**Robot half of a pneumatic automatic tool changer**

**Who needs it**
- A firm that rents out robot cells for palletising and machine tending. One robot swaps grippers and tools by itself.
- Cells move between sites and crews. Docking is often careless and air hoses get pulled off.

**Scope**
- Robot half only. The tool half is a separate project and will follow the coupling face set here.
- 400 a year. Unit cost up to €900, special tooling up to €8,000.

**Loads**
- Payload 136 kg.
- Peaks: tension 8,896 N, compression 17,793 N, bending 678 Nm, torque 1,017 Nm.
- 3 million tool changes.

**Behaviour**
- Works on 3 to 7 bar, normally 6.
- Keeps hold of the tool if the air fails.
- Draws a full-weight tool home if the robot stops 0.3 mm short, at any supply pressure.
- Once unlocked, the tool stays on its stand without being knocked off.
- Tool returns to the same place within 0.05 mm.
- A tool turned half round must not dock.

**Services through the joint**
- Eight air lines, 7 bar, clear bore at least 5 mm. Hoses end in R1/4 fittings, for G1/4 ports to ISO 228.
- 25 electric lines, 24 V, 3 A each. The robot's cable ends in a 25-way D-sub plug to IEC 60807-3.

**Fit**
- Our adapter plates have six equally spaced holes on a 120.65 mm circle. Two opposite 8 mm dowels lie on the same circle, midway between holes. Some plates are tapped M6; others take M8 screws from behind.
- At most 165 mm across and 85 mm long, with everything extended but without plugs and hoses.
- At most 2.0 kg.

**Environment and service**
- Indoors, 5 to 50 °C, oil and coolant mist.
- Air-line seals change on the robot. Other wear parts change in our workshop with hand tools and a press.

## Design

Positions are in mm along the centre line from the rim, positive toward the tool.

**What the loads mean at the joint**

1. **Bending sets the lock load.** A moment of 678 Nm pries the tool about the edge of a seat some 105 mm across: 678,000 / 52.65 = 12.9 kN. That exceeds the 8.9 kN of tension, so I size the lock for 12.9 kN. A full tool weighs 136 × 9.81 = 1,334 N.

**Locating a tool that must also let go**

2. **A hollow cone centres the tool.** A flat face with two dowels needs clearance to dock, and that clearance uses up the 0.05 mm. A cone closes without play. Mine is 10° a side, 105.3 across and 31.2 deep. The rated compression gives 17,793 / 1,725 mm² = 10 MPa on it. The hoop stress is about 10.3 × 52.7 / 3.3 = 165 MPa where the screw counterbores beside the contact block's flat leave 3.3 mm of rim wall.

3. **The angle and coat make it release.** A cone frees itself while friction stays under its tangent, 0.176 here. Plain hard anodising can exceed that dry. With PTFE in its pores I expect 0.10 to 0.15. A 5° cone (0.087) would stick even then.

4. **Two guide pins take torque.** They stand 77.7 apart, so each carries 1,017,000 / 77.7 = 13.1 kN, on a 4 mm band next to the floor. The load acts 3.5 mm above the pin's foot: 13,089 × 3.5 / 50.1 mm³ = 915 MPa in bending. The fillet raises this to an estimated 1,550 MPa, so the pins are O1 at 56 HRC, yield about 1,800. A 14 mm foot spreads the load in the body. Its edge pressure is 62 MPa direct plus 284 MPa from tilting, before the press fit, against a yield of 503 MPa.

5. **A key pin stops a reversed tool.** The guide pins are symmetrical. The key stands 10.4 above the rim and the contact block 6.2, so the key touches first.

**Gripping with air, holding without it**

6. **Six balls do the gripping.** Two hooks would carry 6.4 kN each on pivots and pull askew as one wears. Six 8 mm balls share the load round a hardened ring in the tool half, which needs a 45° face with hollows that fit the balls. A cam on the piston rod drives them out through a cage.

7. **The cylinder is bored in the body.** A bought compact cylinder of about this bore is some 60 mm long. Behind the 47.8 mm from lock shoulder to head face, it breaks the 85 mm limit. The piston is a cup round the cage's tail, which saves another 4.6 mm.

8. **The cam works in four stretches.** With friction 0.1 at each contact:
   - A 22° start only brings the balls out to the tool's ring, which saves stroke.
   - A 5° ramp, 0.25 high, pulls the tool with (1/tan 10.7° − 0.1) / (tan 50.7° + 0.1) = 3.9 times the piston's force. A single 14° ramp in the same stroke would give 2.0 times, which at 3 bar is 1.15 kN and less than the tool's weight. If the robot stops 0.3 short, the ring of a new tool meets the balls 0.05 below the land, so on this ramp.
   - A straight land, 1.3 long, follows. No pull of the tool can drive the piston back from it.
   - A 5° wedge clamps with 3.9 times the piston's force. A new tool stalls the piston 2.9 mm before its stop, which leaves travel for wear.

9. **The bore is 44.45 mm.** At 3 bar it gives 466 N, plus 83 N of spring. The wedge then clamps with about 2.15 kN, above the tool's weight. A 32 mm bore would clamp with 1.27 kN, less than that weight.

10. **A spring backs the air, and the land carries the risk.** A spring strong enough to hold the wedge alone would need 8,896 × tan 5° = 778 N without friction. Three bar on the unlocking side gives only about 360 N. So the spring is light, 71 N on the front stop and 128 N unlocked, and only keeps the cam forward. If shaking works the wedge back, the balls rest on the land, still 1.5 mm proud of the cage.

11. **Hard parts sit in a light body.** A steel body would weigh about 2.8 times the aluminium one and break the 2.0 kg limit alone. The body is 7075-T6. The cage is 16MnCr5, hard at the pockets with a soft thread. Its ribs between the pockets carry 12,900 / 185 mm² = 70 MPa. Its flange pulls against a 5.5 mm lip in the body; its M38 × 1 thread takes knocks on the nose. The cam piston is O1 at 60 HRC.

12. **The lock is covered.** A steel sleeve surrounds the balls and leaves room inside for the tool's ring. A pilot head closes the cage's mouth at both ends of the stroke, with a 0.15 mm gap for breathing.

**Taking air and current across**

13. **Eight drilled air lines.** Each line's G1/4 port meets a 6.5 mm axial drilling. A nitrile seal stands 0.8 proud in a dovetail, so it changes from the front. Lock air reaches the back of the piston through a step in the rear cover. Unlock air enters by a keyseat that no piston seal passes.

14. **A contact block with no wiring.** Beside a 138.5 mm body, 26.5 mm remains for electrics, too little for a junction box and cable bend. A block on a flat carries 25 spring contacts and the D-sub socket, joined by a board. The receptacles seat on shoulders, so docking does not load the solder.

**Making 400 a year**

The tooling budget rules out a forging die for the body and an injection mould for the contact housing. Only the port seals get a mould.

- Body: turned from billet, milled and drilled, hard anodised. Bore honed and cone lapped after the coat, then PTFE impregnated. Both are cut 0.05 larger in diameter for the coat.
- Cage, cam piston, guide pins, key pin: turned, milled where needed, hardened, ground. Inside corners of cage and piston are rounded for the quench.
- Head and sleeve: turned from pre-hardened 42CrMo4, blackened.
- Rear cover: turned 7075-T6, anodised.
- Spring: coiled 1.8 mm wire, shot-peened.
- Housing and lid: milled acetal. Board: FR4 with 70 µm copper.
- Bought: balls, O-rings, bonded seal, contacts, D-sub, jack posts, screws, dowel, plug.

**Assembly and workshop service**

1. Plug the unlock drilling; press in the guide pins from behind.
2. On the bench, put O-rings and greased balls in the cage. Slide in the piston with its O-ring, which traps the balls. Add the head and its screw.
3. Screw this cartridge into the body from behind, turning it from the front with a pin spanner.
4. Fit sleeve, spring and cover. The cover screws engage 12.2 mm, so they let the spring down to 23 N.
5. Fit port seals and key pin.
6. Press in the contacts, solder board and socket, slide in the lid, and bolt on the block.

Off the robot, the cartridge comes out behind and worn guide pins are driven out from the front.

**Check against the brief**

- Volume: met; no process needs more than 400 a year.
- Cost and tooling: not costed. Billet body, milled housing and bought balls serve them. Quotes against €900 and €8,000 are due before release.
- Payload, tension: to be tested. Bending: by estimate not met once the wedge has shaken back. On the wedge, contact between ball and cam is estimated at 3.3 GPa in tension and 3.7 in bending. With the balls back on the land, bending gives about 4.1, and dents start near 4.2. Those figures take an even share. As the tool tilts, the farthest ball takes a quarter more, about 4.4 on the land, so the balls or the track's fit must change.
- Compression: to be tested. The hoop stress above is for a centred load and leaves out the notch effect of the counterbores.
- Torque: to be tested. The pins have little margin, and endless reversing torque is estimated safe only to about 460 Nm. How often it goes beyond is to be asked of the buyer; the pins may have to grow.
- 3 million changes: to be tested. Spring shear swings from 504 to 905 MPa; estimated fatigue safety is 1.21, and only with peening.
- 3 to 7 bar: locks by calculation. Unlocking at 3 bar after locking at 7 depends on friction at the wedge and is to be tested. At 0.15 it takes 1,169 × tan 3.5° / tan 13.5° + 83 = 381 N against 360 N, so the wedge must be steeper or the locking pressure capped.
- Air failure: the tool is held, but may loosen by about 0.25 mm, or 0.5 mm when worn, if the wedge shakes back. To be tested.
- Drawing home: not shown. At 3 bar, air and spring push with 466 + 98 = 564 N, and 564 × 3.9 = 2.2 kN against 1.33 kN. With friction 0.15 at each contact, 1.5 kN remains. Port seals, contacts and O-rings, whose drag on the piston counts 2.7 times, must take less than the 0.17 kN left; that is to be tested, with the air lines vented.
- Release and 0.05 mm repeatability: to be tested.
- Staying on the stand: not shown. The piston does not push the tool, but live air lines do, with 8 × 66 mm² × 0.7 MPa = 370 N. The robot must vent them before unlocking; the push of seals and contacts has still to be measured.
- Reversed tool: met by the key pin, given a matching tool half.
- Air lines: bore and ports met, 6.5 mm and G1/4; tightness at 7 bar to be tested.
- Electric lines: 25 ways met, with contacts rated at just 3 A; heating with all of them loaded is to be tested. Switch them off before uncoupling.
- Adapter plates: met. The six holes on 120.65 are tapped M8 behind and counterbored for M6 in front, with two 8 mm dowel holes midway between holes.
- Size: met, 148.3 across and 74.1 long.
- Mass: met, 1.79 kg.
- Environment: temperature met with nitrile seals. Coolant mist on the open contacts and through the breathing gap is to be tested.
- Service: met for port seals, lock and guide pins; contact probes unplug. Missed for the cone, which needs a new body when worn: it must become a separate ring, or the buyer be asked to accept a new body.

**Missed: no sensor reports the lock's position.** A robot could therefore lift a tool that is not locked, and drop it: before release, the lock must get position switches, and the robot may lift only when they report it locked. Where they sense the piston has still to be worked out. Its O-ring sweeps the bore from −30 to −48, so no hole may open there, and an ordinary inductive switch does not see steel through aluminium. Their wires also need a way out beside the 25 lines. The model has no position switches yet.

design.py (build123d, millimetres) builds the pieces and their assembly, and ends with product, the parts list, where each made piece names the folder of its shop programs. Its other words: bodies: what moves as one, the first standing still; joins: how the copies of a body hold; joints: a tree, each at 0 in the pose drawn; holds_by: the pair that keeps a setting, or hand, or load; stops: copies that meet at the end of a range; followers: pushed along until they touch; springs: their two ends; cables: drawn only; order: each copy with the way it comes from, and how far; show: about six seconds of the product at work; stands: false if it is held, hung or bolted down; mounted: what a wall, door or bench holds; pushed: stays until it is moved on; part_of: the larger machine; yearly: how many are made in a year; spec: the ratings, loads, sizes and flows of such a product; drives: what moves each axis; tools: tool points with their payload. Part 1 of 2:

FILE: design.py
"""Robot half of a pneumatic automatic tool changer, 136 kg class, with a 25-way contact block.

The centre line is z, positive toward the tool, with z = 0 on the rim. Angles count from the contact block (+x).
Turned outlines are lists of (diameter, z).
"""
import math

from build123d import *


def tan(degrees):
    return math.tan(math.radians(degrees))


def cos(degrees):
    return math.cos(math.radians(degrees))


def polar(diameter, angle):
    return diameter / 2 * math.cos(math.radians(angle)), diameter / 2 * math.sin(math.radians(angle))


EDGE = 0.3  # broken edges
LEAD = 0.5  # lead-in chamfers
QUENCH_R = 0.5  # inside corners of hardened pieces
REAM_STOCK, REAM_SHORT = 0.2, 0.6  # a reamed hole ends in a short length of its pilot drilling
DRILL_POINT = 140
TAP_DRILL = {2: 1.6, 3: 2.5, 4: 3.3, 6: 5.0, 8: 6.8}
PITCH = {2: 0.4, 3: 0.5, 4: 0.7, 6: 1.0, 8: 1.25}

# ---- Body
BODY_D = 138.5
BODY_L = 52.3
COAT = 0.05  # hard anodising; half of it grows outward, so cone and cylinder are cut that much over their finished sizes
COAT_LUBRICANT = "PTFE"  # in the coat's pores, so that the dry cone lets go of the tool half
CONE_GAUGE_D, CONE_ANGLE = 105.3, 10  # finished mouth of the cone that centres the tool half
CONE_D = CONE_GAUGE_D + COAT / cos(CONE_ANGLE)
FLOOR_Z = -31.2
FLOOR_D = CONE_D + 2 * FLOOR_Z * tan(CONE_ANGLE)
BOSS_D = 60.4
BOSS_Z = -21.5
CROWN_D, CROWN_H = 48, 1  # the boss's middle rises under the sleeve
CROWN_Z = BOSS_Z + CROWN_H
FLAT_X, FLAT_Z = 60.4, -22  # seat of the contact block
STEP_X, STEP_Z = 63.2, -31  # shallower step behind it

# ---- Robot face
BOLT_CIRCLE = 120.65
BOLT_ANGLES = range(30, 360, 60)
BOLT_CBORE_D, BOLT_CBORE_DEPTH = 12.5, 12.5  # for M6 socket screws with washers, from the front
BOLT_M, BOLT_THREAD = 8, 16  # the same holes tapped from behind
DOWEL_D, DOWEL_DEPTH, DOWEL_ANGLES = 8, 12, (120, 300)  # H7 for ISO 8734 dowels

# ---- Air cylinder, bored in the body
BORE_D = 44.45  # coated and honed
BORE_CUT_D = BORE_D + COAT
STROKE = 14.3
LIP_Z, LIP_R = -26, 0.8  # shoulder that takes the tool's pull, and the radius at its root
CAGE_M, CAGE_PITCH = 38, 1  # the ball cage is screwed up against that shoulder
SEAT_D, SEAT_Z = 39.1, -23.8  # plain bore behind the thread, for the cage's O-ring
BORE_LEAD, SEAL_LEAD_ANGLE = 1, 20  # unbroken lead-in for the O-rings
RECESS_D, RECESS_DEPTH = 84, 4  # for the rear cover
RECESS_Z = RECESS_DEPTH - BODY_L
GLAND_D, GLAND_W, GLAND_DEPTH = 59, 2.2, 1.15  # groove of the cover's O-ring

# ---- Air ports: G1/4 to ISO 228, without spot faces, for R1/4 fittings that seal in the thread
PORT_D, PORT_PITCH, PORT_DRILL = 13.157, 1.337, 11.8
PORT_THREAD, PORT_DEPTH = 11, 13.5
PORT_MOUTH_D = 13.6
PORT_Z = -39.4
USER_ANGLES = [first + 30 * k for first in (45, 225) for k in range(4)]
LOCK_ANGLE, UNLOCK_ANGLE = 165, 195
OUTLET_CIRCLE = 77.7  # air outlets and guide pins
PASSAGE_D = 6.5
OUTLET_DEPTH = 11.7
PLUG_M, PLUG_L, PLUG_THREAD = 3, 4, 5.5  # shuts the unlock drilling, set with thread sealant
FEED_D, RISER_D, FEED_CIRCLE = TAP_DRILL[4], TAP_DRILL[PLUG_M], 50.4  # radial and axial drillings to the two ends of the cylinder
INLET_D, INLET_Z, INLET_W = 12, -28, 1.5  # keyseat that lets the unlock air in, where no seal passes
LOCK_DEPTH, UNLOCK_DEPTH = 10.9, INLET_Z - RECESS_Z  # from the cover's seat

# ---- Port seals: soft nitrile, 50 Shore A; the air in the line presses the leaning wall against the tool half
SEAL_SEAT_D, SEAL_SEAT_DEPTH = 11.4, 3
SEAL_SEAT_ANGLE = 82  # a dovetail keeps the seal in
SEAL_FLOOR_D = SEAL_SEAT_D + 2 * SEAL_SEAT_DEPTH / tan(SEAL_SEAT_ANGLE)
SEAL_BEAD_D, SEAL_BORE = 11, 7.4
SEAL_FOOT_D, SEAL_FOOT_BORE = 12.7, 9.4  # squeezed in its seat
SEAL_H = SEAL_SEAT_DEPTH + 0.8  # the tool half presses the bead down until the cones seat, just short of the floor
SEAL_BEAD_R = (SEAL_BEAD_D - SEAL_BORE) / 4
SEAL_BEAD_Z = SEAL_H - SEAL_BEAD_R

# ---- Lock balls, with the piston on its front stop
BALL_D, BALL_Z, BALL_CIRCLE = 8, -14, 28
BALL_ANGLES = range(8, 360, 60)
BALL_TRAVEL = 2.2
POCKET_D = 8.2
POCKET_Z = BALL_Z - (POCKET_D - BALL_D) / 2  # a loaded ball lies on the pocket's front wall
POCKET_LIP_D, POCKET_LIP_R, POCKET_LIP_ANGLE = 7.9, 15, 14  # a conical mouth, centred on the loaded ball and clear of it, keeps a loose one in
POCKET_MOUTH_R = POCKET_LIP_R + 1
POCKET_MOUTH_D = POCKET_LIP_D - 2 * (POCKET_MOUTH_R - POCKET_LIP_R) * tan(POCKET_LIP_ANGLE)
BALL_PLAY = POCKET_LIP_R - (BALL_D / cos(POCKET_LIP_ANGLE) - POCKET_LIP_D) / 2 / tan(POCKET_LIP_ANGLE) - BALL_CIRCLE / 2  # from the cam out to the mouth

# ---- Cam: six hollow tracks in the rod, which cradle the balls (3.3 GPa at the rated pull). The balls never leave them, and so keep the rod
# from turning. The ribs between them guide the rod over its whole stroke. From the front: rest, start, ramp, land, wedge, run-out.
CAGE_BORE = 21
ROD_D = CAGE_BORE - 0.04
TRACK_CIRCLE = BALL_CIRCLE + 0.4  # each track is round about a line on this circle
START_ANGLE = 22  # only brings the balls out to the tool half's ring
RAMP_ANGLE, RAMP_RISE = 5, 0.25  # at 3 bar it pulls a full payload home from its stand
LAND_L = 1.3  # straight safety land: without air, no pull of the tool drives the piston back past it
WEDGE_ANGLE, WEDGE_RISE = 5, 0.5  # clamps the tool in its cone; it lies under the balls right up to the front stop
RUN_OUT_ANGLE, TRACK_END_Z = 30, BALL_Z - 2
REST_D = BALL_CIRCLE - BALL_D - 2 * BALL_TRAVEL
LAND_D = BALL_CIRCLE - BALL_D - 2 * WEDGE_RISE
WEDGE_D = BALL_CIRCLE - BALL_D / cos(WEDGE_ANGLE)  # under the balls' centres
LAND_Z = BALL_Z + (WEDGE_D - LAND_D) / 2 / tan(WEDGE_ANGLE)
RAMP_D = LAND_D - 2 * RAMP_RISE
RAMP_Z = LAND_Z + LAND_L + RAMP_RISE / tan(RAMP_ANGLE)
REST_Z = RAMP_Z + (RAMP_D - REST_D) / 2 / tan(START_ANGLE)
RUN_OUT_L = ((ROD_D - LAND_D) / 2 - (LAND_Z - TRACK_END_Z) * tan(WEDGE_ANGLE)) / (tan(RUN_OUT_ANGLE) - tan(WEDGE_ANGLE))
WEAR_RESERVE = WEDGE_RISE / 2 / tan(WEDGE_ANGLE)  # a new tool half stalls the piston in the middle of the wedge, this far from its stop

# ---- Pilot head: it shuts the cage's mouth against dirt, and shows at a glance whether the lock is out
HEAD_D, HEAD_Z, HEAD_CHAMFER = 28.6, 21.8, 0.9
HEAD_RIM_Z = 18.8
HEAD_WAIST_D, HEAD_WAIST_Z = 26.8, 12.1
HEAD_COLLAR_Z, HEAD_BACK_Z = 7.4, 6.6
HEAD_SEAT_D = 18  # takes the piston's neck
HEAD_M, HEAD_SCREW_L, HEAD_THREAD, HEAD_DRILL = 6, 25, 9.4, 11
HEAD_CLEAR_D = 6.6
PIN_D, PIN_L, PIN_CIRCLE, PIN_ANGLE = 2.5, 10, 12, 30  # ISO 2338 m6 dowel, tight in the head: it stops the head turning with its screw
PIN_CLEAR_D, PIN_DEPTH = 2.7, 6

# ---- Ball cage
CAGE_D, CAGE_NOSE_Z, CAGE_CHAMFER = 32, 7.2, 0.7
CAGE_MOUTH_D = 28.9  # the gap round the head lets the room behind it breathe
CAGE_MOUTH_Z = HEAD_BACK_Z - STROKE - 0.2
CAGE_COLLAR_D, CAGE_COLLAR_Z = BALL_CIRCLE + BALL_D + 0.5, CROWN_Z + 1.1  # fills the sleeve's hole, flush with its floor
CAGE_STEP_Z = CROWN_Z - 0.1  # the thread begins just below the sleeve
CAGE_NOTCH_D, CAGE_NOTCH_R = 4, 16.7  # in the collar, for a pin spanner
CAGE_GLAND_D = 36.7  # relief of the thread and groove of the O-ring
CAGE_FLANGE_D, CAGE_FLANGE_T, CAGE_FLANGE_CHAMFER = BORE_D - 0.04, 2.5, LIP_R + 0.2  # centres it in the cylinder; the chamfer clears the shoulder's radius
CAGE_FLANGE_Z = LIP_Z - CAGE_FLANGE_T
CAGE_TAIL_D = 36  # reaches into the piston and carries the rod's O-ring
ROD_GLAND_D, ROD_GLAND_W, ROD_GLAND_WALL = 24.1, 2.4, 0.9
ROD_GLAND_Z = TRACK_END_Z - STROKE  # a whole stroke behind the tracks, so that the O-ring only ever meets plain rod
CAGE_BACK_Z = ROD_GLAND_Z - ROD_GLAND_W - ROD_GLAND_WALL
HUB_D, HUB_H = 27, 0.4  # stop face that leaves a gap for the air

# ---- Piston: a cup on the end of the rod. The cage guides the rod, so that only the O-ring touches the cylinder.
NECK_D, NECK_END_Z = HEAD_SEAT_D - 0.04, 8.4
PISTON_D, PISTON_WEB, CUP_D = BORE_D - 0.3, 2.2, 37.4
PISTON_FRONT_Z, PISTON_BACK_Z = CAGE_FLANGE_Z - 0.5, CAGE_BACK_Z - PISTON_WEB
ROOT_D, ROOT_Z = 21.2, PISTON_FRONT_Z + 1  # the grinding runs out in a taper at the cup; the polished root meets the O-ring only without a tool
ROOT_BORE, ROOT_BORE_Z = ROOT_D + 0.3, ROOT_Z + 0.5  # room for it in the cage
PISTON_GLAND_D, PISTON_GLAND_Z, PISTON_GLAND_W = 40.05, -30.1, 3.2
PISTON_NOTCH_D, PISTON_NOTCH_DEPTH = 4, 1.4  # two in the rim, for a pin spanner while the head's screw is turned
SPRING_BORE, SPRING_FLOOR_Z = 16, -7.8

# ---- Rear cover and lock spring
COVER_D, COVER_T = RECESS_D - 0.15, 3.9
COVER_SEAT_D, COVER_SEAT_DEPTH, COVER_SEAT_R = 47, RECESS_Z - PISTON_BACK_Z + STROKE, 1  # rear stop of the piston
COVER_AIR_D, COVER_AIR_DEPTH = 53.5, 0.6  # leads the lock air from its drilling to the piston
COVER_SPIGOT_D = 9.4  # centres the spring
COVER_CIRCLE, COVER_M, COVER_SCREW_L = 71, 4, 16  # the screws are long enough to let the spring down to a hand's force
COVER_CLEAR_D, COVER_CSK_D, COVER_THREAD, COVER_DRILL = 4.5, 9.2, 13.4, 14.6  # for ISO 10642
SPRING_D, SPRING_WIRE, SPRING_COILS, SPRING_PRELOAD = 15.5, 1.8, 10.5, 18  # shot-peened DH wire; 71 N on the front stop, 128 N unlocked
SPRING_L = SPRING_FLOOR_Z - RECESS_Z + COVER_SEAT_DEPTH

# ---- Sleeve
SLEEVE_D, SLEEVE_BORE, SLEEVE_LIP_Z = 52.7, 50.5, 6.2
SLEEVE_L = SLEEVE_LIP_Z - BOSS_Z
SLEEVE_FLANGE_T = 1
SLEEVE_RECESS_D, SLEEVE_RECESS_H = CROWN_D + 0.15, CROWN_H + 0.1  # centres it on the boss
SLEEVE_FLOOR_H, SLEEVE_BLEND = CAGE_COLLAR_Z - BOSS_Z, 3
SLEEVE_HOLE_D = CAGE_COLLAR_D + 0.3  # passes over the balls
SLEEVE_EDGE = 0.15
SLEEVE_CIRCLE, SLEEVE_ANGLES = 56.8, range(0, 360, 90)
SLEEVE_M, SLEEVE_SCREW_L, SLEEVE_CLEAR_D = 2, 5, 2.2
SLEEVE_THREAD, SLEEVE_DRILL = 4.8, 5.6

# ---- Guide pins and key pin
FOOT_PRESS, KEY_PRESS = 0.025, 0.025
GUIDE_D, GUIDE_TIP_D, GUIDE_TIP_Z, GUIDE_CONE_L = 8, 3.2, 14.4, 9.5
GUIDE_ANGLES = (0, 180)
GUIDE_BAND, GUIDE_BAND_D, GUIDE_RELIEF = 4, GUIDE_D - 0.01, 0.1  # the tool half's bush bears only on this band of 8 g6 above the floor
FOOT_D, FOOT_Z, FOOT_FILLET = 14, FLOOR_Z - 1.5, 1  # a thick foot under the floor spreads the torque in the aluminium
FOOT_BACK_Z = 0.1 - BODY_L  # the robot's plate backs it; it is driven out with the cylinder shut
FOOT_L = FOOT_Z - FOOT_BACK_Z
FOOT_NOTCH_D = FOOT_D + 0.6  # in the rear cover
GUIDE_HOLE_D, GUIDE_HOLE_CSK_D = GUIDE_D + 0.1, 9.5  # through the floor
GUIDE_L = GUIDE_TIP_Z - FOOT_BACK_Z
KEY_CIRCLE, KEY_ANGLE = 121.4, 180
KEY_D, KEY_FLATS, KEY_BASE_H = 8, 6.5, 6
KEY_NOSE_D, KEY_H = 6.2, 10.4
KEY_SHANK_D, KEY_SHANK_L, KEY_DEPTH = 5, 9, 10

# ---- D-sub socket: shell size B, 25 pins, to IEC 60807-3
WAYS = (13, 12)
WAY_PITCH, DSUB_ROWS = 2.77, 2.84
DSUB_FLANGE = (53.04, 12.55, 0.8)
DSUB_SPAN, DSUB_HOLE_D = 47.04, 3.05
DSUB_SHELL, DSUB_WALL, DSUB_SLANT, DSUB_CORNER = (38.4, 7.9, 6.1), 0.4, 10, 2.5
DSUB_ROOT_R = 0.5
DSUB_BACK = (41.3, 10.7, 4.5)  # rear shell
DSUB_PIN_D = 1.1
DSUB_TAIL_D, DSUB_TAIL_L = 0.8, 4.7
DSUB_Z = -15

# ---- Jack posts: 4-40 UNC, they hold socket and block to the body
POST_D, POST_PITCH, POST_TAP_DRILL = 2.845, 0.635, 2.25
POST_HEX, POST_H = 4.75, 5
POST_L, POST_THREAD, POST_DRILL = 15.9, 5, 6.5

# ---- Contact block (x from the flat outward)
BLOCK_T, BLOCK_W, BLOCK_TOP_Z = 11.7, 53, 6.2
TRAY_X, TRAY_W, TRAY_DEPTH, TRAY_R = 9.2, 40, 1.5, 2.5
TRAY_Z = BLOCK_TOP_Z - TRAY_DEPTH
ROW_X = (2.9, 6.1)
WINDOW_W, WINDOW_Z = 42, DSUB_Z + 5.7  # takes the rear shell and the board; open on both sides for soldering, shut by body and flange
LID_T, LID_W, LID_ANGLE, LID_PLAY = 1.5, 45, 60, 0.1  # dovetail
LID_Z = FLAT_Z + LID_T
BARREL_D, BARREL_L, BARREL_HOLE_D = 2.16, 8.7, 2.1  # pressed in down to its shoulder, so that the housing takes the docking force
BARREL_LEAD, BARREL_END_D = 0.1, 1.9  # the hole is reamed, and ends in its pilot drilling
TAIL_D, TAIL_L, TAIL_HOLE_D = 1.4, 8.2, 1.5
PLUNGER_D, PLUNGER_OUT = 1.9, 1.4
PLUNGER_BORE, PLUNGER_L, PLUNGER_TRAVEL = 1.94, 4, 2  # the tray stops the tool half's pads before a plunger bottoms
PLUNGER_WORK = 1.2  # with a tool docked
BOARD_W, BOARD_T, BOARD_HOLE_D = 37, 1.6, 1
BOARD_TOP, BOARD_FOOT = WINDOW_Z - DSUB_Z - 0.1, -3.6  # its edges, from the socket's middle
BOARD_X = sum(ROW_X) / 2 - BOARD_T / 2

WAY_PLACES = [(row, (k - (count - 1) / 2) * WAY_PITCH) for row, count in enumerate(WAYS) for k in range(count)]
CONTACT_PLACES = [(ROW_X[row], along) for row, along in WAY_PLACES]
DSUB_PLACES = [(along, (row - 0.5) * DSUB_ROWS) for row, along in WAY_PLACES]

# ---- O-rings (bore, cord), nitrile, greased
PISTON_RING, ROD_RING, CAGE_RING, COVER_RING = (40, 2.5), (21.2, 1.8), (36.5, 1.5), (56, 1.5)
BONDED_ID, BONDED_WEB, BONDED_D, BONDED_T, BONDED_LIP = 6.7, 8.25, 11, 1, 0.15

# ---- Screws: (head, hexagon key) of ISO 4762 and ISO 10642, key of ISO 4026. Screws, cage and jack posts are set with medium threadlocker.
HEAD_SCREW, SLEEVE_SCREW, COVER_SCREW, PLUG_KEY = (10, 5), (3.8, 1.5), (8.96, 2.5), 1.5

# ---- Pose
ROLL = -41
AXIS_HEIGHT = 70.9

# ---- Turned outlines
CYLINDER_LINE = [
    (RECESS_D + 2 * LEAD, -BODY_L), (RECESS_D, LEAD - BODY_L), (RECESS_D, RECESS_Z),
    (BORE_CUT_D + 2 * BORE_LEAD * tan(SEAL_LEAD_ANGLE), RECESS_Z), (BORE_CUT_D, RECESS_Z + BORE_LEAD), (BORE_CUT_D, LIP_Z),
    (SEAT_D + 2 * EDGE, LIP_Z), (SEAT_D, LIP_Z + LEAD), (SEAT_D, SEAT_Z), (CAGE_M, SEAT_Z), (CAGE_M, CROWN_Z)]
BOSS_LINE = [(CROWN_D - 2 * EDGE, CROWN_Z), (CROWN_D, CROWN_Z - EDGE), (CROWN_D, BOSS_Z), (BOSS_D, BOSS_Z), (BOSS_D, FLOOR_Z)]
CONE_LINE = [(CONE_D + 2 * EDGE, 0), (CONE_D - 2 * EDGE * tan(CONE_ANGLE), -EDGE), (FLOOR_D, FLOOR_Z)]
CAGE_LINE = [
    (CAGE_D - 2 * CAGE_CHAMFER, CAGE_NOSE_Z), (CAGE_D, CAGE_NOSE_Z - CAGE_CHAMFER), (CAGE_D, CAGE_COLLAR_Z), (CAGE_COLLAR_D, CAGE_COLLAR_Z),
    (CAGE_COLLAR_D, CAGE_STEP_Z), (CAGE_M, CAGE_STEP_Z - LEAD), (CAGE_M, SEAT_Z), (CAGE_GLAND_D, SEAT_Z), (CAGE_GLAND_D, LIP_Z),
    (CAGE_FLANGE_D - 2 * CAGE_FLANGE_CHAMFER, LIP_Z), (CAGE_FLANGE_D, LIP_Z - CAGE_FLANGE_CHAMFER)]
CAGE_TAIL_LINE = [
    (HUB_D, CAGE_BACK_Z), (HUB_D + 2 * HUB_H, CAGE_BACK_Z + HUB_H), (CAGE_TAIL_D - 2 * LEAD, CAGE_BACK_Z + HUB_H), (CAGE_TAIL_D, CAGE_BACK_Z + HUB_H + LEAD),
    (CAGE_TAIL_D, CAGE_FLANGE_Z), (CAGE_FLANGE_D - 2 * EDGE, CAGE_FLANGE_Z), (CAGE_FLANGE_D, CAGE_FLANGE_Z + EDGE)]
CAGE_BORE_LINE = [
    (CAGE_MOUTH_D + 2 * EDGE, CAGE_NOSE_Z), (CAGE_MOUTH_D, CAGE_NOSE_Z - EDGE), (CAGE_MOUTH_D, CAGE_MOUTH_Z),
    (CAGE_BORE, CAGE_MOUTH_Z), (CAGE_BORE, ROOT_BORE_Z + LEAD), (ROOT_BORE, ROOT_BORE_Z), (ROOT_BORE, CAGE_BACK_Z + EDGE), (ROOT_BORE + 2 * EDGE, CAGE_BACK_Z)]
ROD_LINE = [
    (NECK_D - 2 * EDGE, NECK_END_Z), (NECK_D, NECK_END_Z - EDGE), (NECK_D, HEAD_BACK_Z),
    (ROD_D, HEAD_BACK_Z - (ROD_D - NECK_D) / 2 / tan(SEAL_LEAD_ANGLE)), (ROD_D, ROOT_Z), (ROOT_D, PISTON_FRONT_Z), (ROOT_D, CAGE_BACK_Z)]
CAM_LINE = [
    (REST_D, NECK_END_Z), (REST_D, REST_Z), (RAMP_D, RAMP_Z), (LAND_D, LAND_Z + LAND_L), (LAND_D, LAND_Z),
    (ROD_D - 2 * RUN_OUT_L * tan(RUN_OUT_ANGLE), TRACK_END_Z + RUN_OUT_L), (ROD_D + 2 * EDGE * tan(RUN_OUT_ANGLE), TRACK_END_Z - EDGE)]
TRACK_LINE = [(TRACK_CIRCLE - d, z) for d, z in CAM_LINE]
PISTON_LINE = [
    (CUP_D, CAGE_BACK_Z), (CUP_D, PISTON_FRONT_Z), (PISTON_D - 2 * EDGE, PISTON_FRONT_Z), (PISTON_D, PISTON_FRONT_Z - EDGE),
    (PISTON_D, PISTON_BACK_Z + LEAD), (PISTON_D - 2 * LEAD, PISTON_BACK_Z)]
SPRING_BORE_LINE = [(SPRING_BORE + 2 * LEAD, PISTON_BACK_Z), (SPRING_BORE, PISTON_BACK_Z + LEAD), (SPRING_BORE, SPRING_FLOOR_Z), (HEAD_CLEAR_D, SPRING_FLOOR_Z)]
HEAD_LINE = [
    (HEAD_D - 2 * HEAD_CHAMFER, HEAD_Z), (HEAD_D, HEAD_Z - HEAD_CHAMFER), (HEAD_D, HEAD_RIM_Z), (HEAD_WAIST_D, HEAD_RIM_Z - (HEAD_D - HEAD_WAIST_D) / 2),
    (HEAD_WAIST_D, HEAD_WAIST_Z), (HEAD_D, HEAD_COLLAR_Z), (HEAD_D, HEAD_BACK_Z + EDGE), (HEAD_D - 2 * EDGE, HEAD_BACK_Z)]
HEAD_SEAT_LINE = [(HEAD_SEAT_D + 2 * EDGE, HEAD_BACK_Z), (HEAD_SEAT_D, HEAD_BACK_Z + EDGE), (HEAD_SEAT_D, NECK_END_Z)]
SLEEVE_LINE = [
    (SLEEVE_D - 2 * SLEEVE_EDGE, SLEEVE_L), (SLEEVE_D, SLEEVE_L - SLEEVE_EDGE), (SLEEVE_D, SLEEVE_FLANGE_T), (BOSS_D, SLEEVE_FLANGE_T), (BOSS_D, 0)]
SLEEVE_BORE_LINE = [
    (SLEEVE_BORE + 2 * SLEEVE_EDGE, SLEEVE_L), (SLEEVE_BORE, SLEEVE_L - SLEEVE_EDGE), (SLEEVE_BORE, SLEEVE_FLOOR_H), (SLEEVE_HOLE_D, SLEEVE_FLOOR_H),
    (SLEEVE_HOLE_D, SLEEVE_RECESS_H + EDGE), (SLEEVE_HOLE_D + 2 * EDGE, SLEEVE_RECESS_H), (SLEEVE_RECESS_D, SLEEVE_RECESS_H),
    (SLEEVE_RECESS_D, EDGE), (SLEEVE_RECESS_D + 2 * EDGE, 0)]
BAND_TOP = FLOOR_Z + GUIDE_BAND - FOOT_BACK_Z
GUIDE_LINE = [
    (GUIDE_TIP_D, GUIDE_L), (GUIDE_D - GUIDE_RELIEF, GUIDE_L - GUIDE_CONE_L), (GUIDE_D - GUIDE_RELIEF, BAND_TOP + 2 * LEAD), (GUIDE_BAND_D, BAND_TOP),
    (GUIDE_BAND_D, FOOT_L), (FOOT_D + FOOT_PRESS - 2 * EDGE, FOOT_L), (FOOT_D + FOOT_PRESS, FOOT_L - LEAD),
    (FOOT_D + FOOT_PRESS, LEAD), (FOOT_D + FOOT_PRESS - 2 * LEAD, 0)]
KEY_SHANK_LINE = [(KEY_SHANK_D + KEY_PRESS - 2 * EDGE, -KEY_SHANK_L), (KEY_SHANK_D + KEY_PRESS, 2 * LEAD - KEY_SHANK_L), (KEY_SHANK_D + KEY_PRESS, 0)]

# ---- Inside corners that are rounded for the quench
CAGE_CORNERS = [
    (CAGE_D, CAGE_COLLAR_Z), (CAGE_GLAND_D, SEAT_Z), (CAGE_GLAND_D, LIP_Z), (CAGE_TAIL_D, CAGE_FLANGE_Z), (CAGE_MOUTH_D, CAGE_MOUTH_Z),
    (ROD_GLAND_D, ROD_GLAND_Z), (ROD_GLAND_D, ROD_GLAND_Z - ROD_GLAND_W)]
PISTON_CORNERS = [
    (ROOT_D, CAGE_BACK_Z), (CUP_D, CAGE_BACK_Z), (SPRING_BORE, SPRING_FLOOR_Z),
    (PISTON_GLAND_D, PISTON_GLAND_Z), (PISTON_GLAND_D, PISTON_GLAND_Z - PISTON_GLAND_W)]


def half_section(outline):
    """The half section of a turned piece."""
    with BuildSketch(Plane.XZ) as section:
        Polygon(*[(d / 2, z) for d, z in outline], align=None)
    return section.sketch


def ring_section(inner, outer, z0, z1):
    return half_section([(inner, z0), (outer, z0), (outer, z1), (inner, z1)])


def circles(builder, corners):
    """The edges that these corners of a turned outline make."""
    return [edge for edge in builder.edges().filter_by(GeomType.CIRCLE)
            if any(math.dist((2 * edge.radius, edge.arc_center.Z), corner) < 0.01 for corner in corners)]


def around(diameter, angles, z=0):
    """Places on a circle, on a face that looks toward the tool."""
    return [Pos(*polar(diameter, angle), z) for angle in angles]


def behind(diameter, angles, z):
    """Places on a circle, on a face that looks toward the robot."""
    return [place * Rot(180, 0, 0) for place in around(diameter, angles, z)]


def radial(diameter, angles, z):
    """Places on a cylinder, looking outward."""
    return [Rot(0, 0, angle) * Pos(diameter / 2, 0, z) * Rot(0, 90, 0) for angle in angles]


def drilling(diameter, depth):
    """The room that a drill leaves, with its point."""
    with BuildPart() as room:
        revolve(half_section([(0, 0), (diameter, 0), (diameter, -depth), (0, -depth - diameter / 2 / tan(DRILL_POINT / 2))]), Axis.Z)
    return room.part


def make_body():
    with BuildPart() as body:
        outside = [(BODY_D - 2 * EDGE, 0), (BODY_D, -EDGE), (BODY_D, EDGE - BODY_L), (BODY_D - 2 * EDGE, -BODY_L)]
        revolve(half_section(outside + CYLINDER_LINE + BOSS_LINE + CONE_LINE[::-1]), Axis.Z)
        fillet(circles(body, [(BORE_CUT_D, LIP_Z)]), LIP_R)
        revolve(ring_section(GLAND_D - 2 * GLAND_W, GLAND_D, RECESS_Z, RECESS_Z + GLAND_DEPTH), Axis.Z, mode=Mode.SUBTRACT)

        # Stepped flat for the contact block, with the jack posts' threads
        for x, z in ((FLAT_X, FLAT_Z), (STEP_X, STEP_Z)):
            with Locations((x, 0, z)):
                Box(BODY_D, BODY_D, BODY_L, align=(Align.MIN, Align.CENTER, Align.MIN), mode=Mode.SUBTRACT)
        with Locations(*[Pos(FLAT_X, side * DSUB_SPAN / 2, DSUB_Z) * Rot(0, 90, 0) for side in (-1, 1)]):
            CounterSinkHole(POST_D / 2, POST_D / 2 + EDGE, POST_THREAD, 90)
            Hole(POST_TAP_DRILL / 2, POST_DRILL)

        # Mounting holes and dowel holes
        with Locations(*around(BOLT_CIRCLE, BOLT_ANGLES)):
            CounterBoreHole(TAP_DRILL[BOLT_M] / 2, BOLT_CBORE_D / 2, BOLT_CBORE_DEPTH, BODY_L)
        with Locations(*behind(BOLT_CIRCLE, BOLT_ANGLES, -BODY_L)):
            CounterSinkHole(BOLT_M / 2, BOLT_M / 2 + EDGE, BOLT_THREAD, 90)
        with Locations(*behind(BOLT_CIRCLE, DOWEL_ANGLES, -BODY_L)):
            CounterSinkHole(DOWEL_D / 2, DOWEL_D / 2 + EDGE, DOWEL_DEPTH, 90)
            Hole((DOWEL_D - REAM_STOCK) / 2, DOWEL_DEPTH + REAM_SHORT)

        # Seats of the pins, threads for sleeve and cover
        with Locations(*behind(OUTLET_CIRCLE, GUIDE_ANGLES, -BODY_L)):
            CounterSinkHole(FOOT_D / 2, FOOT_D / 2 + EDGE, FOOT_Z + BODY_L, 90)
        with Locations(*behind(OUTLET_CIRCLE, GUIDE_ANGLES, FOOT_Z)):
            CounterSinkHole(GUIDE_HOLE_D / 2, GUIDE_HOLE_CSK_D / 2, FLOOR_Z - FOOT_Z, 90)
        with Locations(*around(KEY_CIRCLE, [KEY_ANGLE])):
            CounterSinkHole(KEY_SHANK_D / 2, KEY_SHANK_D / 2 + EDGE, KEY_DEPTH, 90)
            Hole((KEY_SHANK_D - REAM_STOCK) / 2, KEY_DEPTH + REAM_SHORT)
        with Locations(*around(SLEEVE_CIRCLE, SLEEVE_ANGLES, BOSS_Z)):
            Hole(SLEEVE_M / 2, SLEEVE_THREAD)
            Hole(TAP_DRILL[SLEEVE_M] / 2, SLEEVE_DRILL)
        with Locations(*behind(COVER_CIRCLE, BOLT_ANGLES, RECESS_Z)):
            CounterSinkHole(COVER_M / 2, COVER_M / 2 + EDGE, COVER_THREAD, 90)
            Hole(TAP_DRILL[COVER_M] / 2, COVER_DRILL)

        # Ten ports; eight lead to the outlets in the floor
        with Locations(*radial(BODY_D, [*USER_ANGLES, LOCK_ANGLE, UNLOCK_ANGLE], PORT_Z)):
            CounterSinkHole(PORT_D / 2, PORT_MOUTH_D / 2, PORT_THREAD, 90)
            Hole(PORT_DRILL / 2, PORT_DEPTH)
        with Locations(*radial(BODY_D, USER_ANGLES, PORT_Z)):
            Hole(PASSAGE_D / 2, (BODY_D - OUTLET_CIRCLE) / 2)
        with Locations(*around(OUTLET_CIRCLE, USER_ANGLES, FLOOR_Z)):
            Cone(SEAL_FLOOR_D / 2, SEAL_SEAT_D / 2, SEAL_SEAT_DEPTH, align=(Align.CENTER, Align.CENTER, Align.MAX), mode=Mode.SUBTRACT)
            add(drilling(PASSAGE_D, OUTLET_DEPTH), mode=Mode.SUBTRACT)

        # Lock air goes behind the piston, unlock air through a keyseat in front of it
        with Locations(*radial(BODY_D, [LOCK_ANGLE, UNLOCK_ANGLE], PORT_Z)):
            Hole(FEED_D / 2, (BODY_D - FEED_CIRCLE) / 2)
        with Locations(*behind(FEED_CIRCLE, [LOCK_ANGLE], RECESS_Z)):
            add(drilling(RISER_D, LOCK_DEPTH), mode=Mode.SUBTRACT)
        with Locations(*behind(FEED_CIRCLE, [UNLOCK_ANGLE], RECESS_Z)):
            Hole(PLUG_M / 2, PLUG_THREAD)
            add(drilling(RISER_D, UNLOCK_DEPTH), mode=Mode.SUBTRACT)
        with Locations(*around(FEED_CIRCLE - INLET_D, [UNLOCK_ANGLE], INLET_Z)):
            Cylinder(INLET_D / 2, INLET_W, align=(Align.CENTER, Align.CENTER, Align.MAX), mode=Mode.SUBTRACT)
    return body.part


def make_ball_cage():
    angles = range(0, 360, BALL_ANGLES.step)
    with BuildPart() as cage:
        revolve(half_section(CAGE_LINE + CAGE_TAIL_LINE[::-1] + CAGE_BORE_LINE[::-1]), Axis.Z)
        revolve(ring_section(ROD_D, ROD_GLAND_D, ROD_GLAND_Z, ROD_GLAND_Z - ROD_GLAND_W), Axis.Z, mode=Mode.SUBTRACT)
        fillet(circles(cage, CAGE_CORNERS), QUENCH_R)
        with Locations(*radial(2 * POCKET_LIP_R, angles, POCKET_Z)):
            Cylinder(POCKET_D / 2, POCKET_D, align=(Align.CENTER, Align.CENTER, Align.MAX), mode=Mode.SUBTRACT)
        with Locations(*radial(2 * POCKET_LIP_R, angles, BALL_Z)):
            Cone(POCKET_LIP_D / 2, POCKET_MOUTH_D / 2, POCKET_MOUTH_R - POCKET_LIP_R, align=(Align.CENTER, Align.CENTER, Align.MIN), mode=Mode.SUBTRACT)
        with Locations(*radial(2 * CAGE_NOTCH_R, angles, CAGE_COLLAR_Z)):
            Cylinder(CAGE_NOTCH_D / 2, CAGE_NOTCH_D, align=(Align.CENTER, Align.CENTER, Align.MIN), mode=Mode.SUBTRACT)
    return cage.part


def ball_track():
    """The room that the form wheel leaves."""
    with BuildPart() as room:
        revolve(half_section([(0, NECK_END_Z)] + TRACK_LINE + [(0, TRACK_LINE[-1][1])]), Axis.Z)
    return room.part


def make_cam_piston():
    track = ball_track()
    with BuildPart() as piston:
        revolve(half_section(ROD_LINE + PISTON_LINE + SPRING_BORE_LINE + [(HEAD_CLEAR_D, NECK_END_Z)]), Axis.Z)
        revolve(ring_section(PISTON_GLAND_D, BORE_D, PISTON_GLAND_Z, PISTON_GLAND_Z - PISTON_GLAND_W), Axis.Z, mode=Mode.SUBTRACT)
        fillet(circles(piston, PISTON_CORNERS), QUENCH_R)
        with Locations(*around(TRACK_CIRCLE, range(0, 360, BALL_ANGLES.step))):
            add(track, mode=Mode.SUBTRACT)
        with Locations(*around(PIN_CIRCLE, [PIN_ANGLE], NECK_END_Z)):
            CounterSinkHole(PIN_CLEAR_D / 2, PIN_CLEAR_D / 2 + EDGE, PIN_DEPTH, 90)
        with Locations(*behind(PISTON_D, (0, 180), PISTON_BACK_Z)):
            Hole(PISTON_NOTCH_D / 2, PISTON_NOTCH_DEPTH)
    return piston.part


def make_pilot_head():
    with BuildPart() as head:
        revolve(half_section([(0, HEAD_Z)] + HEAD_LINE + HEAD_SEAT_LINE + [(0, NECK_END_Z)]), Axis.Z)
        with Locations(*behind(0, [0], NECK_END_Z)):
            CounterSinkHole(HEAD_M / 2, HEAD_M / 2 + EDGE, HEAD_THREAD, 90)
            Hole(TAP_DRILL[HEAD_M] / 2, HEAD_DRILL)
        with Locations(*behind(PIN_CIRCLE, [PIN_ANGLE], NECK_END_Z)):
            CounterSinkHole(PIN_D / 2, PIN_D / 2 + EDGE, PIN_DEPTH, 90)
            Hole((PIN_D - REAM_STOCK) / 2, PIN_DEPTH + REAM_SHORT)
    return head.part


def make_sleeve():
    with BuildPart() as sleeve:
        revolve(half_section(SLEEVE_LINE + SLEEVE_BORE_LINE[::-1]), Axis.Z)
        fillet(circles(sleeve, [(SLEEVE_BORE, SLEEVE_FLOOR_H)]), SLEEVE_BLEND)
        with Locations(*around(SLEEVE_CIRCLE, SLEEVE_ANGLES)):
            Hole(SLEEVE_CLEAR_D / 2)
    return sleeve.part


def make_rear_cover():
    with BuildPart() as cover:
        Cylinder(COVER_D / 2, COVER_T, align=(Align.CENTER, Align.CENTER, Align.MAX))
        chamfer(cover.edges().filter_by(GeomType.CIRCLE), LEAD)
        revolve(ring_section(COVER_SPIGOT_D, COVER_AIR_D, 0, -COVER_AIR_DEPTH), Axis.Z, mode=Mode.SUBTRACT)
        revolve(ring_section(COVER_SPIGOT_D, COVER_SEAT_D, 0, -COVER_SEAT_DEPTH), Axis.Z, mode=Mode.SUBTRACT)
        fillet(circles(cover, [(COVER_SPIGOT_D, -COVER_SEAT_DEPTH), (COVER_SEAT_D, -COVER_SEAT_DEPTH)]), COVER_SEAT_R)
        with Locations(*around(OUTLET_CIRCLE, GUIDE_ANGLES)):
            Hole(FOOT_NOTCH_D / 2, COVER_T)
        with Locations(*behind(COVER_CIRCLE, BOLT_ANGLES, -COVER_T)):
            CounterSinkHole(COVER_CLEAR_D / 2, COVER_CSK_D / 2, COVER_T, 90)
    return cover.part


def make_lock_spring():
    with BuildPart() as spring:
        revolve(ring_section(SPRING_D - 2 * SPRING_WIRE, SPRING_D, 0, SPRING_L), Axis.Z)
    return spring.part


def make_guide_pin():
    with BuildPart() as pin:
        revolve(half_section([(0, GUIDE_L)] + GUIDE_LINE + [(0, 0)]), Axis.Z)
        fillet(circles(pin, [(GUIDE_BAND_D, FOOT_L)]), FOOT_FILLET)
    return pin.part


def make_key_pin():
    with BuildPart() as pin:
        with BuildSketch():
            Circle(KEY_D / 2)
            Rectangle(KEY_FLATS, KEY_FLATS, 45, mode=Mode.INTERSECT)
        extrude(amount=KEY_BASE_H)
        Cylinder(KEY_NOSE_D / 2, KEY_H - KEY_NOSE_D / 2, align=(Align.CENTER, Align.CENTER, Align.MIN))
        with Locations((0, 0, KEY_H - KEY_NOSE_D / 2)):
            Sphere(KEY_NOSE_D / 2, arc_size1=0, align=None)
        revolve(half_section([(0, -KEY_SHANK_L)] + KEY_SHANK_LINE + [(0, 0)]), Axis.Z)
    return pin.part


def make_port_seal():
    with BuildPart() as seal:
        with BuildSketch(Plane.XZ):
            with BuildLine():
                wall = Polyline((SEAL_BORE / 2, SEAL_BEAD_Z), (SEAL_FOOT_BORE / 2, 0), (SEAL_FOOT_D / 2 - LEAD, 0),
                                (SEAL_FOOT_D / 2, LEAD), (SEAL_BEAD_D / 2, SEAL_BEAD_Z))
                ThreePointArc(wall @ 1, (SEAL_BORE / 2 + SEAL_BEAD_R, SEAL_H), wall @ 0)
            make_face()
        revolve(axis=Axis.Z)
    return seal.part


def dovetail(width):
    """The lid's section, seen along x."""
    flare = LID_T / tan(LID_ANGLE)
    with BuildSketch(Plane.YZ) as section:
        Polygon((flare - width / 2, FLAT_Z), (width / 2 - flare, FLAT_Z), (width / 2, LID_Z), (-width / 2, LID_Z), align=None)
    return section.sketch


def make_contact_housing():
    with BuildPart() as housing:
        with Locations((0, 0, FLAT_Z)):
            Box(BLOCK_T, BLOCK_W, BLOCK_TOP_Z - FLAT_Z, align=(Align.MIN, Align.CENTER, Align.MIN))
        with BuildSketch(Plane.XY.offset(TRAY_Z)):
            RectangleRounded(2 * TRAY_X, TRAY_W, TRAY_R)
        extrude(amount=TRAY_DEPTH, mode=Mode.SUBTRACT)
        with Locations((0, 0, WINDOW_Z)):
            Box(BLOCK_T, WINDOW_W, WINDOW_Z - FLAT_Z, align=(Align.MIN, Align.CENTER, Align.MAX), mode=Mode.SUBTRACT)
        extrude(dovetail(LID_W), BLOCK_T, dir=(1, 0, 0), mode=Mode.SUBTRACT)
        with Locations(*[(x, y, TRAY_Z) for x, y in CONTACT_PLACES]):
            CounterSinkHole(BARREL_HOLE_D / 2, BARREL_HOLE_D / 2 + BARREL_LEAD, BARREL_L - REAM_SHORT, 90)
            Hole(BARREL_END_D / 2, BARREL_L)
            Hole(TAIL_HOLE_D / 2, TRAY_Z - WINDOW_Z)
        with Locations(*[Pos(BLOCK_T, side * DSUB_SPAN / 2, DSUB_Z) * Rot(0, 90, 0) for side in (-1, 1)]):
            Hole(DSUB_HOLE_D / 2, BLOCK_T)
    return housing.part


def make_housing_lid():
    with BuildPart() as lid:
        extrude(dovetail(LID_W - 2 * LID_PLAY), BLOCK_T - LID_PLAY, dir=(1, 0, 0))
    return lid.part


def make_contact_board():
    with BuildPart() as board:
        with BuildSketch():
            with Locations((0, (BOARD_TOP + BOARD_FOOT) / 2)):
                Rectangle(BOARD_W, BOARD_TOP - BOARD_FOOT)
            with Locations(*DSUB_PLACES):
                Circle(BOARD_HOLE_D / 2, mode=Mode.SUBTRACT)
        extrude(amount=BOARD_T)
    return board.part


# ---- Bought parts


def d_outline(length, width, radius):
    with BuildSketch() as outline:
        Trapezoid(length + 2 * radius * (1 / tan(45 - DSUB_SLANT / 2) - 1), width, 90 - DSUB_SLANT)
        fillet(outline.vertices(), radius)
    return outline.sketch


def dsub_insert_outline():
    length, width, _ = DSUB_SHELL
    return d_outline(length - 2 * DSUB_WALL, width - 2 * DSUB_WALL, DSUB_CORNER - DSUB_WALL)


def make_dsub_socket():
    length, width, height = DSUB_SHELL
    with BuildPart() as socket:
        with BuildSketch():
            RectangleRounded(*DSUB_FLANGE[:2], 1)
            with GridLocations(DSUB_SPAN, 0, 2, 1):
                Circle(DSUB_HOLE_D / 2, mode=Mode.SUBTRACT)
        extrude(amount=DSUB_FLANGE[2])
        with BuildSketch(Plane.XY.offset(DSUB_FLANGE[2])):
            add(d_outline(length, width, DSUB_CORNER))
        extrude(amount=height)
        fillet(max(socket.faces().filter_by(Plane.XY).filter_by_position(Axis.Z, EDGE, height)[0].inner_wires(), key=lambda wire: wire.length).edges(), DSUB_ROOT_R)
        with BuildSketch(Plane.XY.offset(DSUB_FLANGE[2])):
            add(dsub_insert_outline())
        extrude(amount=height, mode=Mode.SUBTRACT)
        with BuildSketch():
            add(d_outline(*DSUB_BACK[:2], DSUB_CORNER))
        extrude(amount=-DSUB_BACK[2])
        with Locations(*[(x, y, -DSUB_BACK[2]) for x, y in DSUB_PLACES]):
            Cylinder(DSUB_TAIL_D / 2, DSUB_TAIL_L, align=(Align.CENTER, Align.CENTER, Align.MAX))
    return socket.part


def make_dsub_insert():
    height = DSUB_SHELL[2]
    with BuildPart() as insert:
        extrude(dsub_insert_outline(), height, dir=(0, 0, 1))
        with Locations(*[(x, y, height) for x, y in DSUB_PLACES]):
            CounterSinkHole(DSUB_PIN_D / 2, DSUB_PIN_D / 2 + EDGE, height - 1, 90)
    return insert.part

def make_jack_post():
    with BuildPart() as post:
        with BuildSketch():
            RegularPolygon(POST_HEX / 2, 6, major_radius=False)
        extrude(amount=POST_H)
        revolve(half_section([(0, 0), (POST_D, 0), (POST_D, EDGE - POST_L), (POST_D - 2 * EDGE, -POST_L), (0, -POST_L)]), Axis.Z)
        with Locations((0, 0, POST_H)):
            CounterSinkHole(POST_D / 2, POST_D / 2 + EDGE, POST_H - 1, 90)
    return post.part


def make_contact_barrel():
    with BuildPart() as barrel:
        floor, step, end = PLUNGER_OUT - PLUNGER_L - PLUNGER_TRAVEL, REAM_SHORT - BARREL_L, BARREL_L + TAIL_L
        revolve(half_section([(0, floor), (PLUNGER_BORE, floor), (PLUNGER_BORE, 0), (BARREL_D, 0), (BARREL_D, step + LEAD), (BARREL_END_D, step),
                              (BARREL_END_D, -BARREL_L), (TAIL_D, -BARREL_L), (TAIL_D, EDGE - end), (TAIL_D - 2 * EDGE, -end), (0, -end)]), Axis.Z)
    return barrel.part


def make_contact_plunger():
    with BuildPart() as plunger:
        with Locations((0, 0, PLUNGER_OUT)):
            Cylinder(PLUNGER_D / 2, PLUNGER_L, align=(Align.CENTER, Align.CENTER, Align.MAX))
        fillet(plunger.edges().filter_by(GeomType.CIRCLE).sort_by(Axis.Z)[-1], EDGE)
    return plunger.part


def make_ball():
    with BuildPart() as ball:
        Sphere(BALL_D / 2)
    return ball.part


def make_dowel():
    with BuildPart() as dowel:
        Cylinder(PIN_D / 2, PIN_L, align=(Align.CENTER, Align.CENTER, Align.MIN))
        chamfer(dowel.edges().filter_by(GeomType.CIRCLE), 0.1 * PIN_D)
    return dowel.part


def make_o_ring(bore, cord):
    with BuildPart() as ring:
        Torus((bore + cord) / 2, cord / 2)
    return ring.part


def make_bonded_ring():
    with BuildPart() as ring:
        revolve(ring_section(BONDED_WEB, BONDED_D, 0, BONDED_T), Axis.Z)
    return ring.part


def make_bonded_lip():
    crest = (BONDED_ID + BONDED_WEB) / 2
    with BuildPart() as lip:
        revolve(half_section([(BONDED_ID, 0.3), (crest, -BONDED_LIP), (BONDED_WEB, 0), (BONDED_WEB, BONDED_T), (crest, BONDED_T + BONDED_LIP), (BONDED_ID, BONDED_T - 0.3)]), Axis.Z)
    return lip.part


def hex_socket(flats, z):
    with BuildSketch(Plane.XY.offset(z)) as socket:
        RegularPolygon(flats / 2, 6, major_radius=False)
    return socket.sketch


def shank_line(size, length):
    tip = 0.1 * size
    return [(size, tip - length), (size - 2 * tip, -length), (0, -length)]


def make_cap_screw(size, length, head, key):
    with BuildPart() as screw:
        revolve(half_section([(0, size), (head - 0.2 * size, size), (head, 0.9 * size), (head, 0), (size, 0)] + shank_line(size, length)), Axis.Z)
        extrude(hex_socket(key, size), -0.55 * size, mode=Mode.SUBTRACT)
    return screw.part


def make_countersunk_screw(size, length, head, key):
    with BuildPart() as screw:
        revolve(half_section([(0, 0), (head, 0), (size, (size - head) / 2)] + shank_line(size, length)), Axis.Z)
        extrude(hex_socket(key, 0), -0.44 * size, mode=Mode.SUBTRACT)
    return screw.part


def make_set_screw(size, length, key):
    with BuildPart() as screw:
        revolve(half_section([(0, 0), (size, 0)] + shank_line(size, length)), Axis.Z)
        extrude(hex_socket(key, 0), -0.4 * size, mode=Mode.SUBTRACT)
    return screw.part


POSE = Pos(0, 0, AXIS_HEIGHT) * Rot(90, 0, 0) * Rot(0, 0, ROLL)
LOCK = POSE * Rot(0, 0, BALL_ANGLES.start)
BLOCK = POSE * Pos(FLAT_X, 0, 0)
SOCKET = BLOCK * Plane((BLOCK_T, 0, DSUB_Z), x_dir=(0, 1, 0), z_dir=(1, 0, 0)).location
WASHER_Z = SPRING_FLOOR_Z - BONDED_T
COVER_SCREW_Z = RECESS_Z - COVER_T + (COVER_CSK_D - COVER_SCREW[0]) / 2

if __name__ == "__main__":
    guide_pin, port_seal, ball, jack_post = make_guide_pin(), make_port_seal(), make_ball(), make_jack_post()
    barrel, plunger = make_contact_barrel(), make_contact_plunger()
    sleeve_screw = make_cap_screw(SLEEVE_M, SLEEVE_SCREW_L, *SLEEVE_SCREW)
    cover_screw = make_countersunk_screw(COVER_M, COVER_SCREW_L, *COVER_SCREW)
    assembly = Compound(children=[
        POSE * make_body(),  # Body-1
        LOCK * make_ball_cage(),  # Ball cage-1
        LOCK * make_cam_piston(),  # Cam piston-1
        LOCK * make_pilot_head(),  # Pilot head-1
        LOCK * Pos(*polar(PIN_CIRCLE, PIN_ANGLE), NECK_END_Z - PIN_L / 2) * make_dowel(),  # Head dowel-1
        POSE * Pos(0, 0, BOSS_Z) * make_sleeve(),  # Sleeve-1
        POSE * Pos(0, 0, RECESS_Z) * make_rear_cover(),  # Rear cover-1
        POSE * Pos(0, 0, RECESS_Z - COVER_SEAT_DEPTH) * make_lock_spring(),  # Lock spring-1
        *[POSE * place * ball for place in around(BALL_CIRCLE, BALL_ANGLES, BALL_Z)],  # Lock ball
        *[POSE * place * guide_pin for place in around(OUTLET_CIRCLE, GUIDE_ANGLES, FOOT_BACK_Z)],  # Guide pin
        POSE * Pos(*polar(KEY_CIRCLE, KEY_ANGLE)) * make_key_pin(),  # Key pin-1
        *[POSE * place * port_seal for place in around(OUTLET_CIRCLE, USER_ANGLES, FLOOR_Z - SEAL_SEAT_DEPTH)],  # Port seal
        POSE * Pos(0, 0, PISTON_GLAND_Z - PISTON_GLAND_W / 2) * make_o_ring(*PISTON_RING),  # Piston O-ring-1
        POSE * Pos(0, 0, ROD_GLAND_Z - ROD_GLAND_W / 2) * make_o_ring(*ROD_RING),  # Rod O-ring-1
        POSE * Pos(0, 0, (LIP_Z + LEAD + SEAT_Z) / 2) * make_o_ring(*CAGE_RING),  # Cage O-ring-1
        POSE * Pos(0, 0, RECESS_Z + GLAND_DEPTH / 2) * make_o_ring(*COVER_RING),  # Cover O-ring-1
        POSE * Pos(0, 0, WASHER_Z) * make_bonded_ring(),  # Bonded seal ring-1
        POSE * Pos(0, 0, WASHER_Z) * make_bonded_lip(),  # Bonded seal lip-1
        POSE * behind(0, [0], WASHER_Z)[0] * make_cap_screw(HEAD_M, HEAD_SCREW_L, *HEAD_SCREW),  # Head screw-1
        POSE * behind(FEED_CIRCLE, [UNLOCK_ANGLE], RECESS_Z + EDGE)[0] * make_set_screw(PLUG_M, PLUG_L, PLUG_KEY),  # Drilling plug-1
        *[POSE * place * cover_screw for place in behind(COVER_CIRCLE, BOLT_ANGLES, COVER_SCREW_Z)],  # Cover screw
        *[POSE * place * sleeve_screw for place in around(SLEEVE_CIRCLE, SLEEVE_ANGLES, BOSS_Z + SLEEVE_FLANGE_T)],  # Sleeve screw
        BLOCK * make_contact_housing(),  # Contact housing-1
        BLOCK * Pos(LID_PLAY / 2, 0, 0) * make_housing_lid(),  # Housing lid-1
        SOCKET * Pos(0, 0, BOARD_X - BLOCK_T) * make_contact_board(),  # Contact board-1
        SOCKET * make_dsub_socket(),  # D-sub socket-1
        SOCKET * Pos(0, 0, DSUB_FLANGE[2]) * make_dsub_insert(),  # D-sub insert-1
        *[SOCKET * Pos(side * DSUB_SPAN / 2, 0, DSUB_FLANGE[2]) * jack_post for side in (-1, 1)],  # Jack post
        *[BLOCK * Pos(x, y, TRAY_Z) * barrel for x, y in CONTACT_PLACES],  # Contact barrel
        *[BLOCK * Pos(x, y, TRAY_Z) * plunger for x, y in CONTACT_PLACES],  # Contact plunger
    ])


def at(x=0, y=0, z=0):
    return list((POSE * Pos(x, y, z)).position)


def outward(angle):
    x, z = polar(2, angle + ROLL)
    return [x, 0, z]


def copies(name, count):
    return [f"{name}-{k + 1}" for k in range(count)]


def o_ring(size):
    return {"bought": "ORING %gx%g" % size, "material": "rubber NBR", "finish": "black rubber"}


FRONT, REAR = [0, -1, 0], [0, 1, 0]
BALLS, BARRELS, PLUNGERS = copies("Lock ball", len(BALL_ANGLES)), copies("Contact barrel", sum(WAYS)), copies("Contact plunger", sum(WAYS))
BALL_JOINTS = [f"ball {k + 1}" for k in range(len(BALLS))]
LOWER_BALLS = [joint for joint, angle in zip(BALL_JOINTS, BALL_ANGLES) if outward(angle)[2] < 0]
CONTACT_JOINTS = [f"contact {k + 1}" for k in range(len(PLUNGERS))]
SEALS, GUIDES = copies("Port seal", len(USER_ANGLES)), copies("Guide pin", len(GUIDE_ANGLES))
CONTACT = f"spring contact probe, plugged into a press-in receptacle {BARREL_D} x {BARREL_L + TAIL_L:g}, gold-plated, 3 A, 0.7 N, travel {PLUNGER_TRAVEL}"
DSUB = "D-sub socket connector, 25 ways, straight, for boards, 5 A a way"
BONDED = "bonded seal M6, 6.7 x 11 x 1, nitrile, 400 bar"
PISTON_AREA = math.pi * BORE_D ** 2 / 4
PAYLOAD, TENSION, COMPRESSION, BENDING, TORQUE = 136, 8896, 17793, 678, 1017  # ratings in kg, N and N m
RING_ANGLE = 45  # face of the tool half's ring, behind the balls
BLACK_STEEL = "blackened steel"

product = {
    "name": "Automatic tool changer robot half",
    "yearly": 400,
    "pieces": {
        "Body": {"folder": "body", "material": "aluminium 7075-T6", "finish": "#9a8763 anodised aluminium",
                 "threads": [{"male": False, "d": CAGE_M, "pitch": CAGE_PITCH, "from": [0, 0, SEAT_Z], "to": [0, 0, CROWN_Z]}]},
        "Ball cage": {"folder": "ball_cage", "material": "case-hardening steel 16MnCr5", "finish": BLACK_STEEL,
                      "threads": [{"male": True, "d": CAGE_M, "pitch": CAGE_PITCH, "from": [0, 0, CAGE_STEP_Z], "to": [0, 0, SEAT_Z]}]},
        "Cam piston": {"folder": "cam_piston", "material": "tool steel O1", "finish": "steel"},
        "Pilot head": {"folder": "pilot_head", "material": "alloy steel 42CrMo4", "finish": BLACK_STEEL},
        "Sleeve": {"folder": "sleeve", "material": "alloy steel 42CrMo4", "finish": BLACK_STEEL},
        "Rear cover": {"folder": "rear_cover", "material": "aluminium 7075-T6", "finish": "#9a8763 anodised aluminium"},
        "Lock spring": {"folder": "lock_spring", "material": "spring steel", "finish": "steel"},
        "Guide pin": {"folder": "guide_pin", "material": "tool steel O1", "finish": BLACK_STEEL},
        "Key pin": {"folder": "key_pin", "material": "stainless steel 420", "finish": "stainless steel"},
        "Port seal": {"folder": "port_seal", "material": "rubber NBR", "finish": "#d4d4d4 rubber"},
        "Contact housing": {"folder": "contact_housing", "material": "acetal (POM)", "finish": "#303030 plastic"},
        "Housing lid": {"folder": "housing_lid", "material": "acetal (POM)", "finish": "#303030 plastic"},
        "Contact board": {"folder": "contact_board", "material": "FR4", "finish": "green"},
        "Lock ball": {"bought": f"BALL {BALL_D}", "material": "bearing steel 100Cr6", "finish": BLACK_STEEL},  # black-oxide balls
        "Piston O-ring": o_ring(PISTON_RING),
        "Rod O-ring": o_ring(ROD_RING),
        "Cage O-ring": o_ring(CAGE_RING),
        "Cover O-ring": o_ring(COVER_RING),
        "Bonded seal ring": {"bought": BONDED, "material": "zinc steel", "finish": "zinc steel", "grams": 0.32},
        "Bonded seal lip": {"bought": BONDED, "material": "rubber NBR", "finish": "black", "grams": 0.023},
        "Head screw": {"bought": f"ISO4762 M{HEAD_M}x{HEAD_SCREW_L}"},
        "Head dowel": {"bought": f"ISO2338 {PIN_D}x{PIN_L}"},
        "Drilling plug": {"bought": f"ISO4026 M{PLUG_M}x{PLUG_L}"},
        "Cover screw": {"bought": f"ISO10642 M{COVER_M}x{COVER_SCREW_L}"},
        "Sleeve screw": {"bought": f"ISO4762 M{SLEEVE_M}x{SLEEVE_SCREW_L}", "finish": "stainless steel"},
        "D-sub socket": {"bought": DSUB, "material": "steel", "finish": "nickel", "grams": 10},
        "D-sub insert": {"bought": DSUB, "material": "PBT-GF30 V0", "finish": "black plastic", "grams": 2},
        "Jack post": {"bought": f"D-sub jack screw 4-40 UNC x {POST_L}, hexagon {POST_HEX}", "material": "steel", "finish": "nickel", "grams": 1.5,
                      "threads": [{"male": True, "d": POST_D, "pitch": POST_PITCH, "from": [0, 0, 0], "to": [0, 0, -POST_L]}]},
        "Contact barrel": {"bought": CONTACT, "material": "brass", "finish": "gold", "grams": 0.2},
        "Contact plunger": {"bought": CONTACT, "material": "brass", "finish": "gold", "grams": 0.08},
    },
    "bodies": {
        "body": ["Body-1"],
        "piston": ["Cam piston-1", "Pilot head-1", "Head dowel-1", "Head screw-1", "Bonded seal ring-1", "Bonded seal lip-1", "Piston O-ring-1"],
        **{joint: [name] for joint, name in zip(BALL_JOINTS + CONTACT_JOINTS, BALLS + PLUNGERS)},
    },
    "joins": [
        *[[name, "Body-1", "press"] for name in ["Key pin-1", *GUIDES, *SEALS]],
        ["Head dowel-1", "Pilot head-1", "press"],
        *[[name, "Contact housing-1", "press"] for name in BARRELS],
        *[[name, "Contact board-1", "solder"] for name in ["D-sub socket-1", *BARRELS]],
    ],
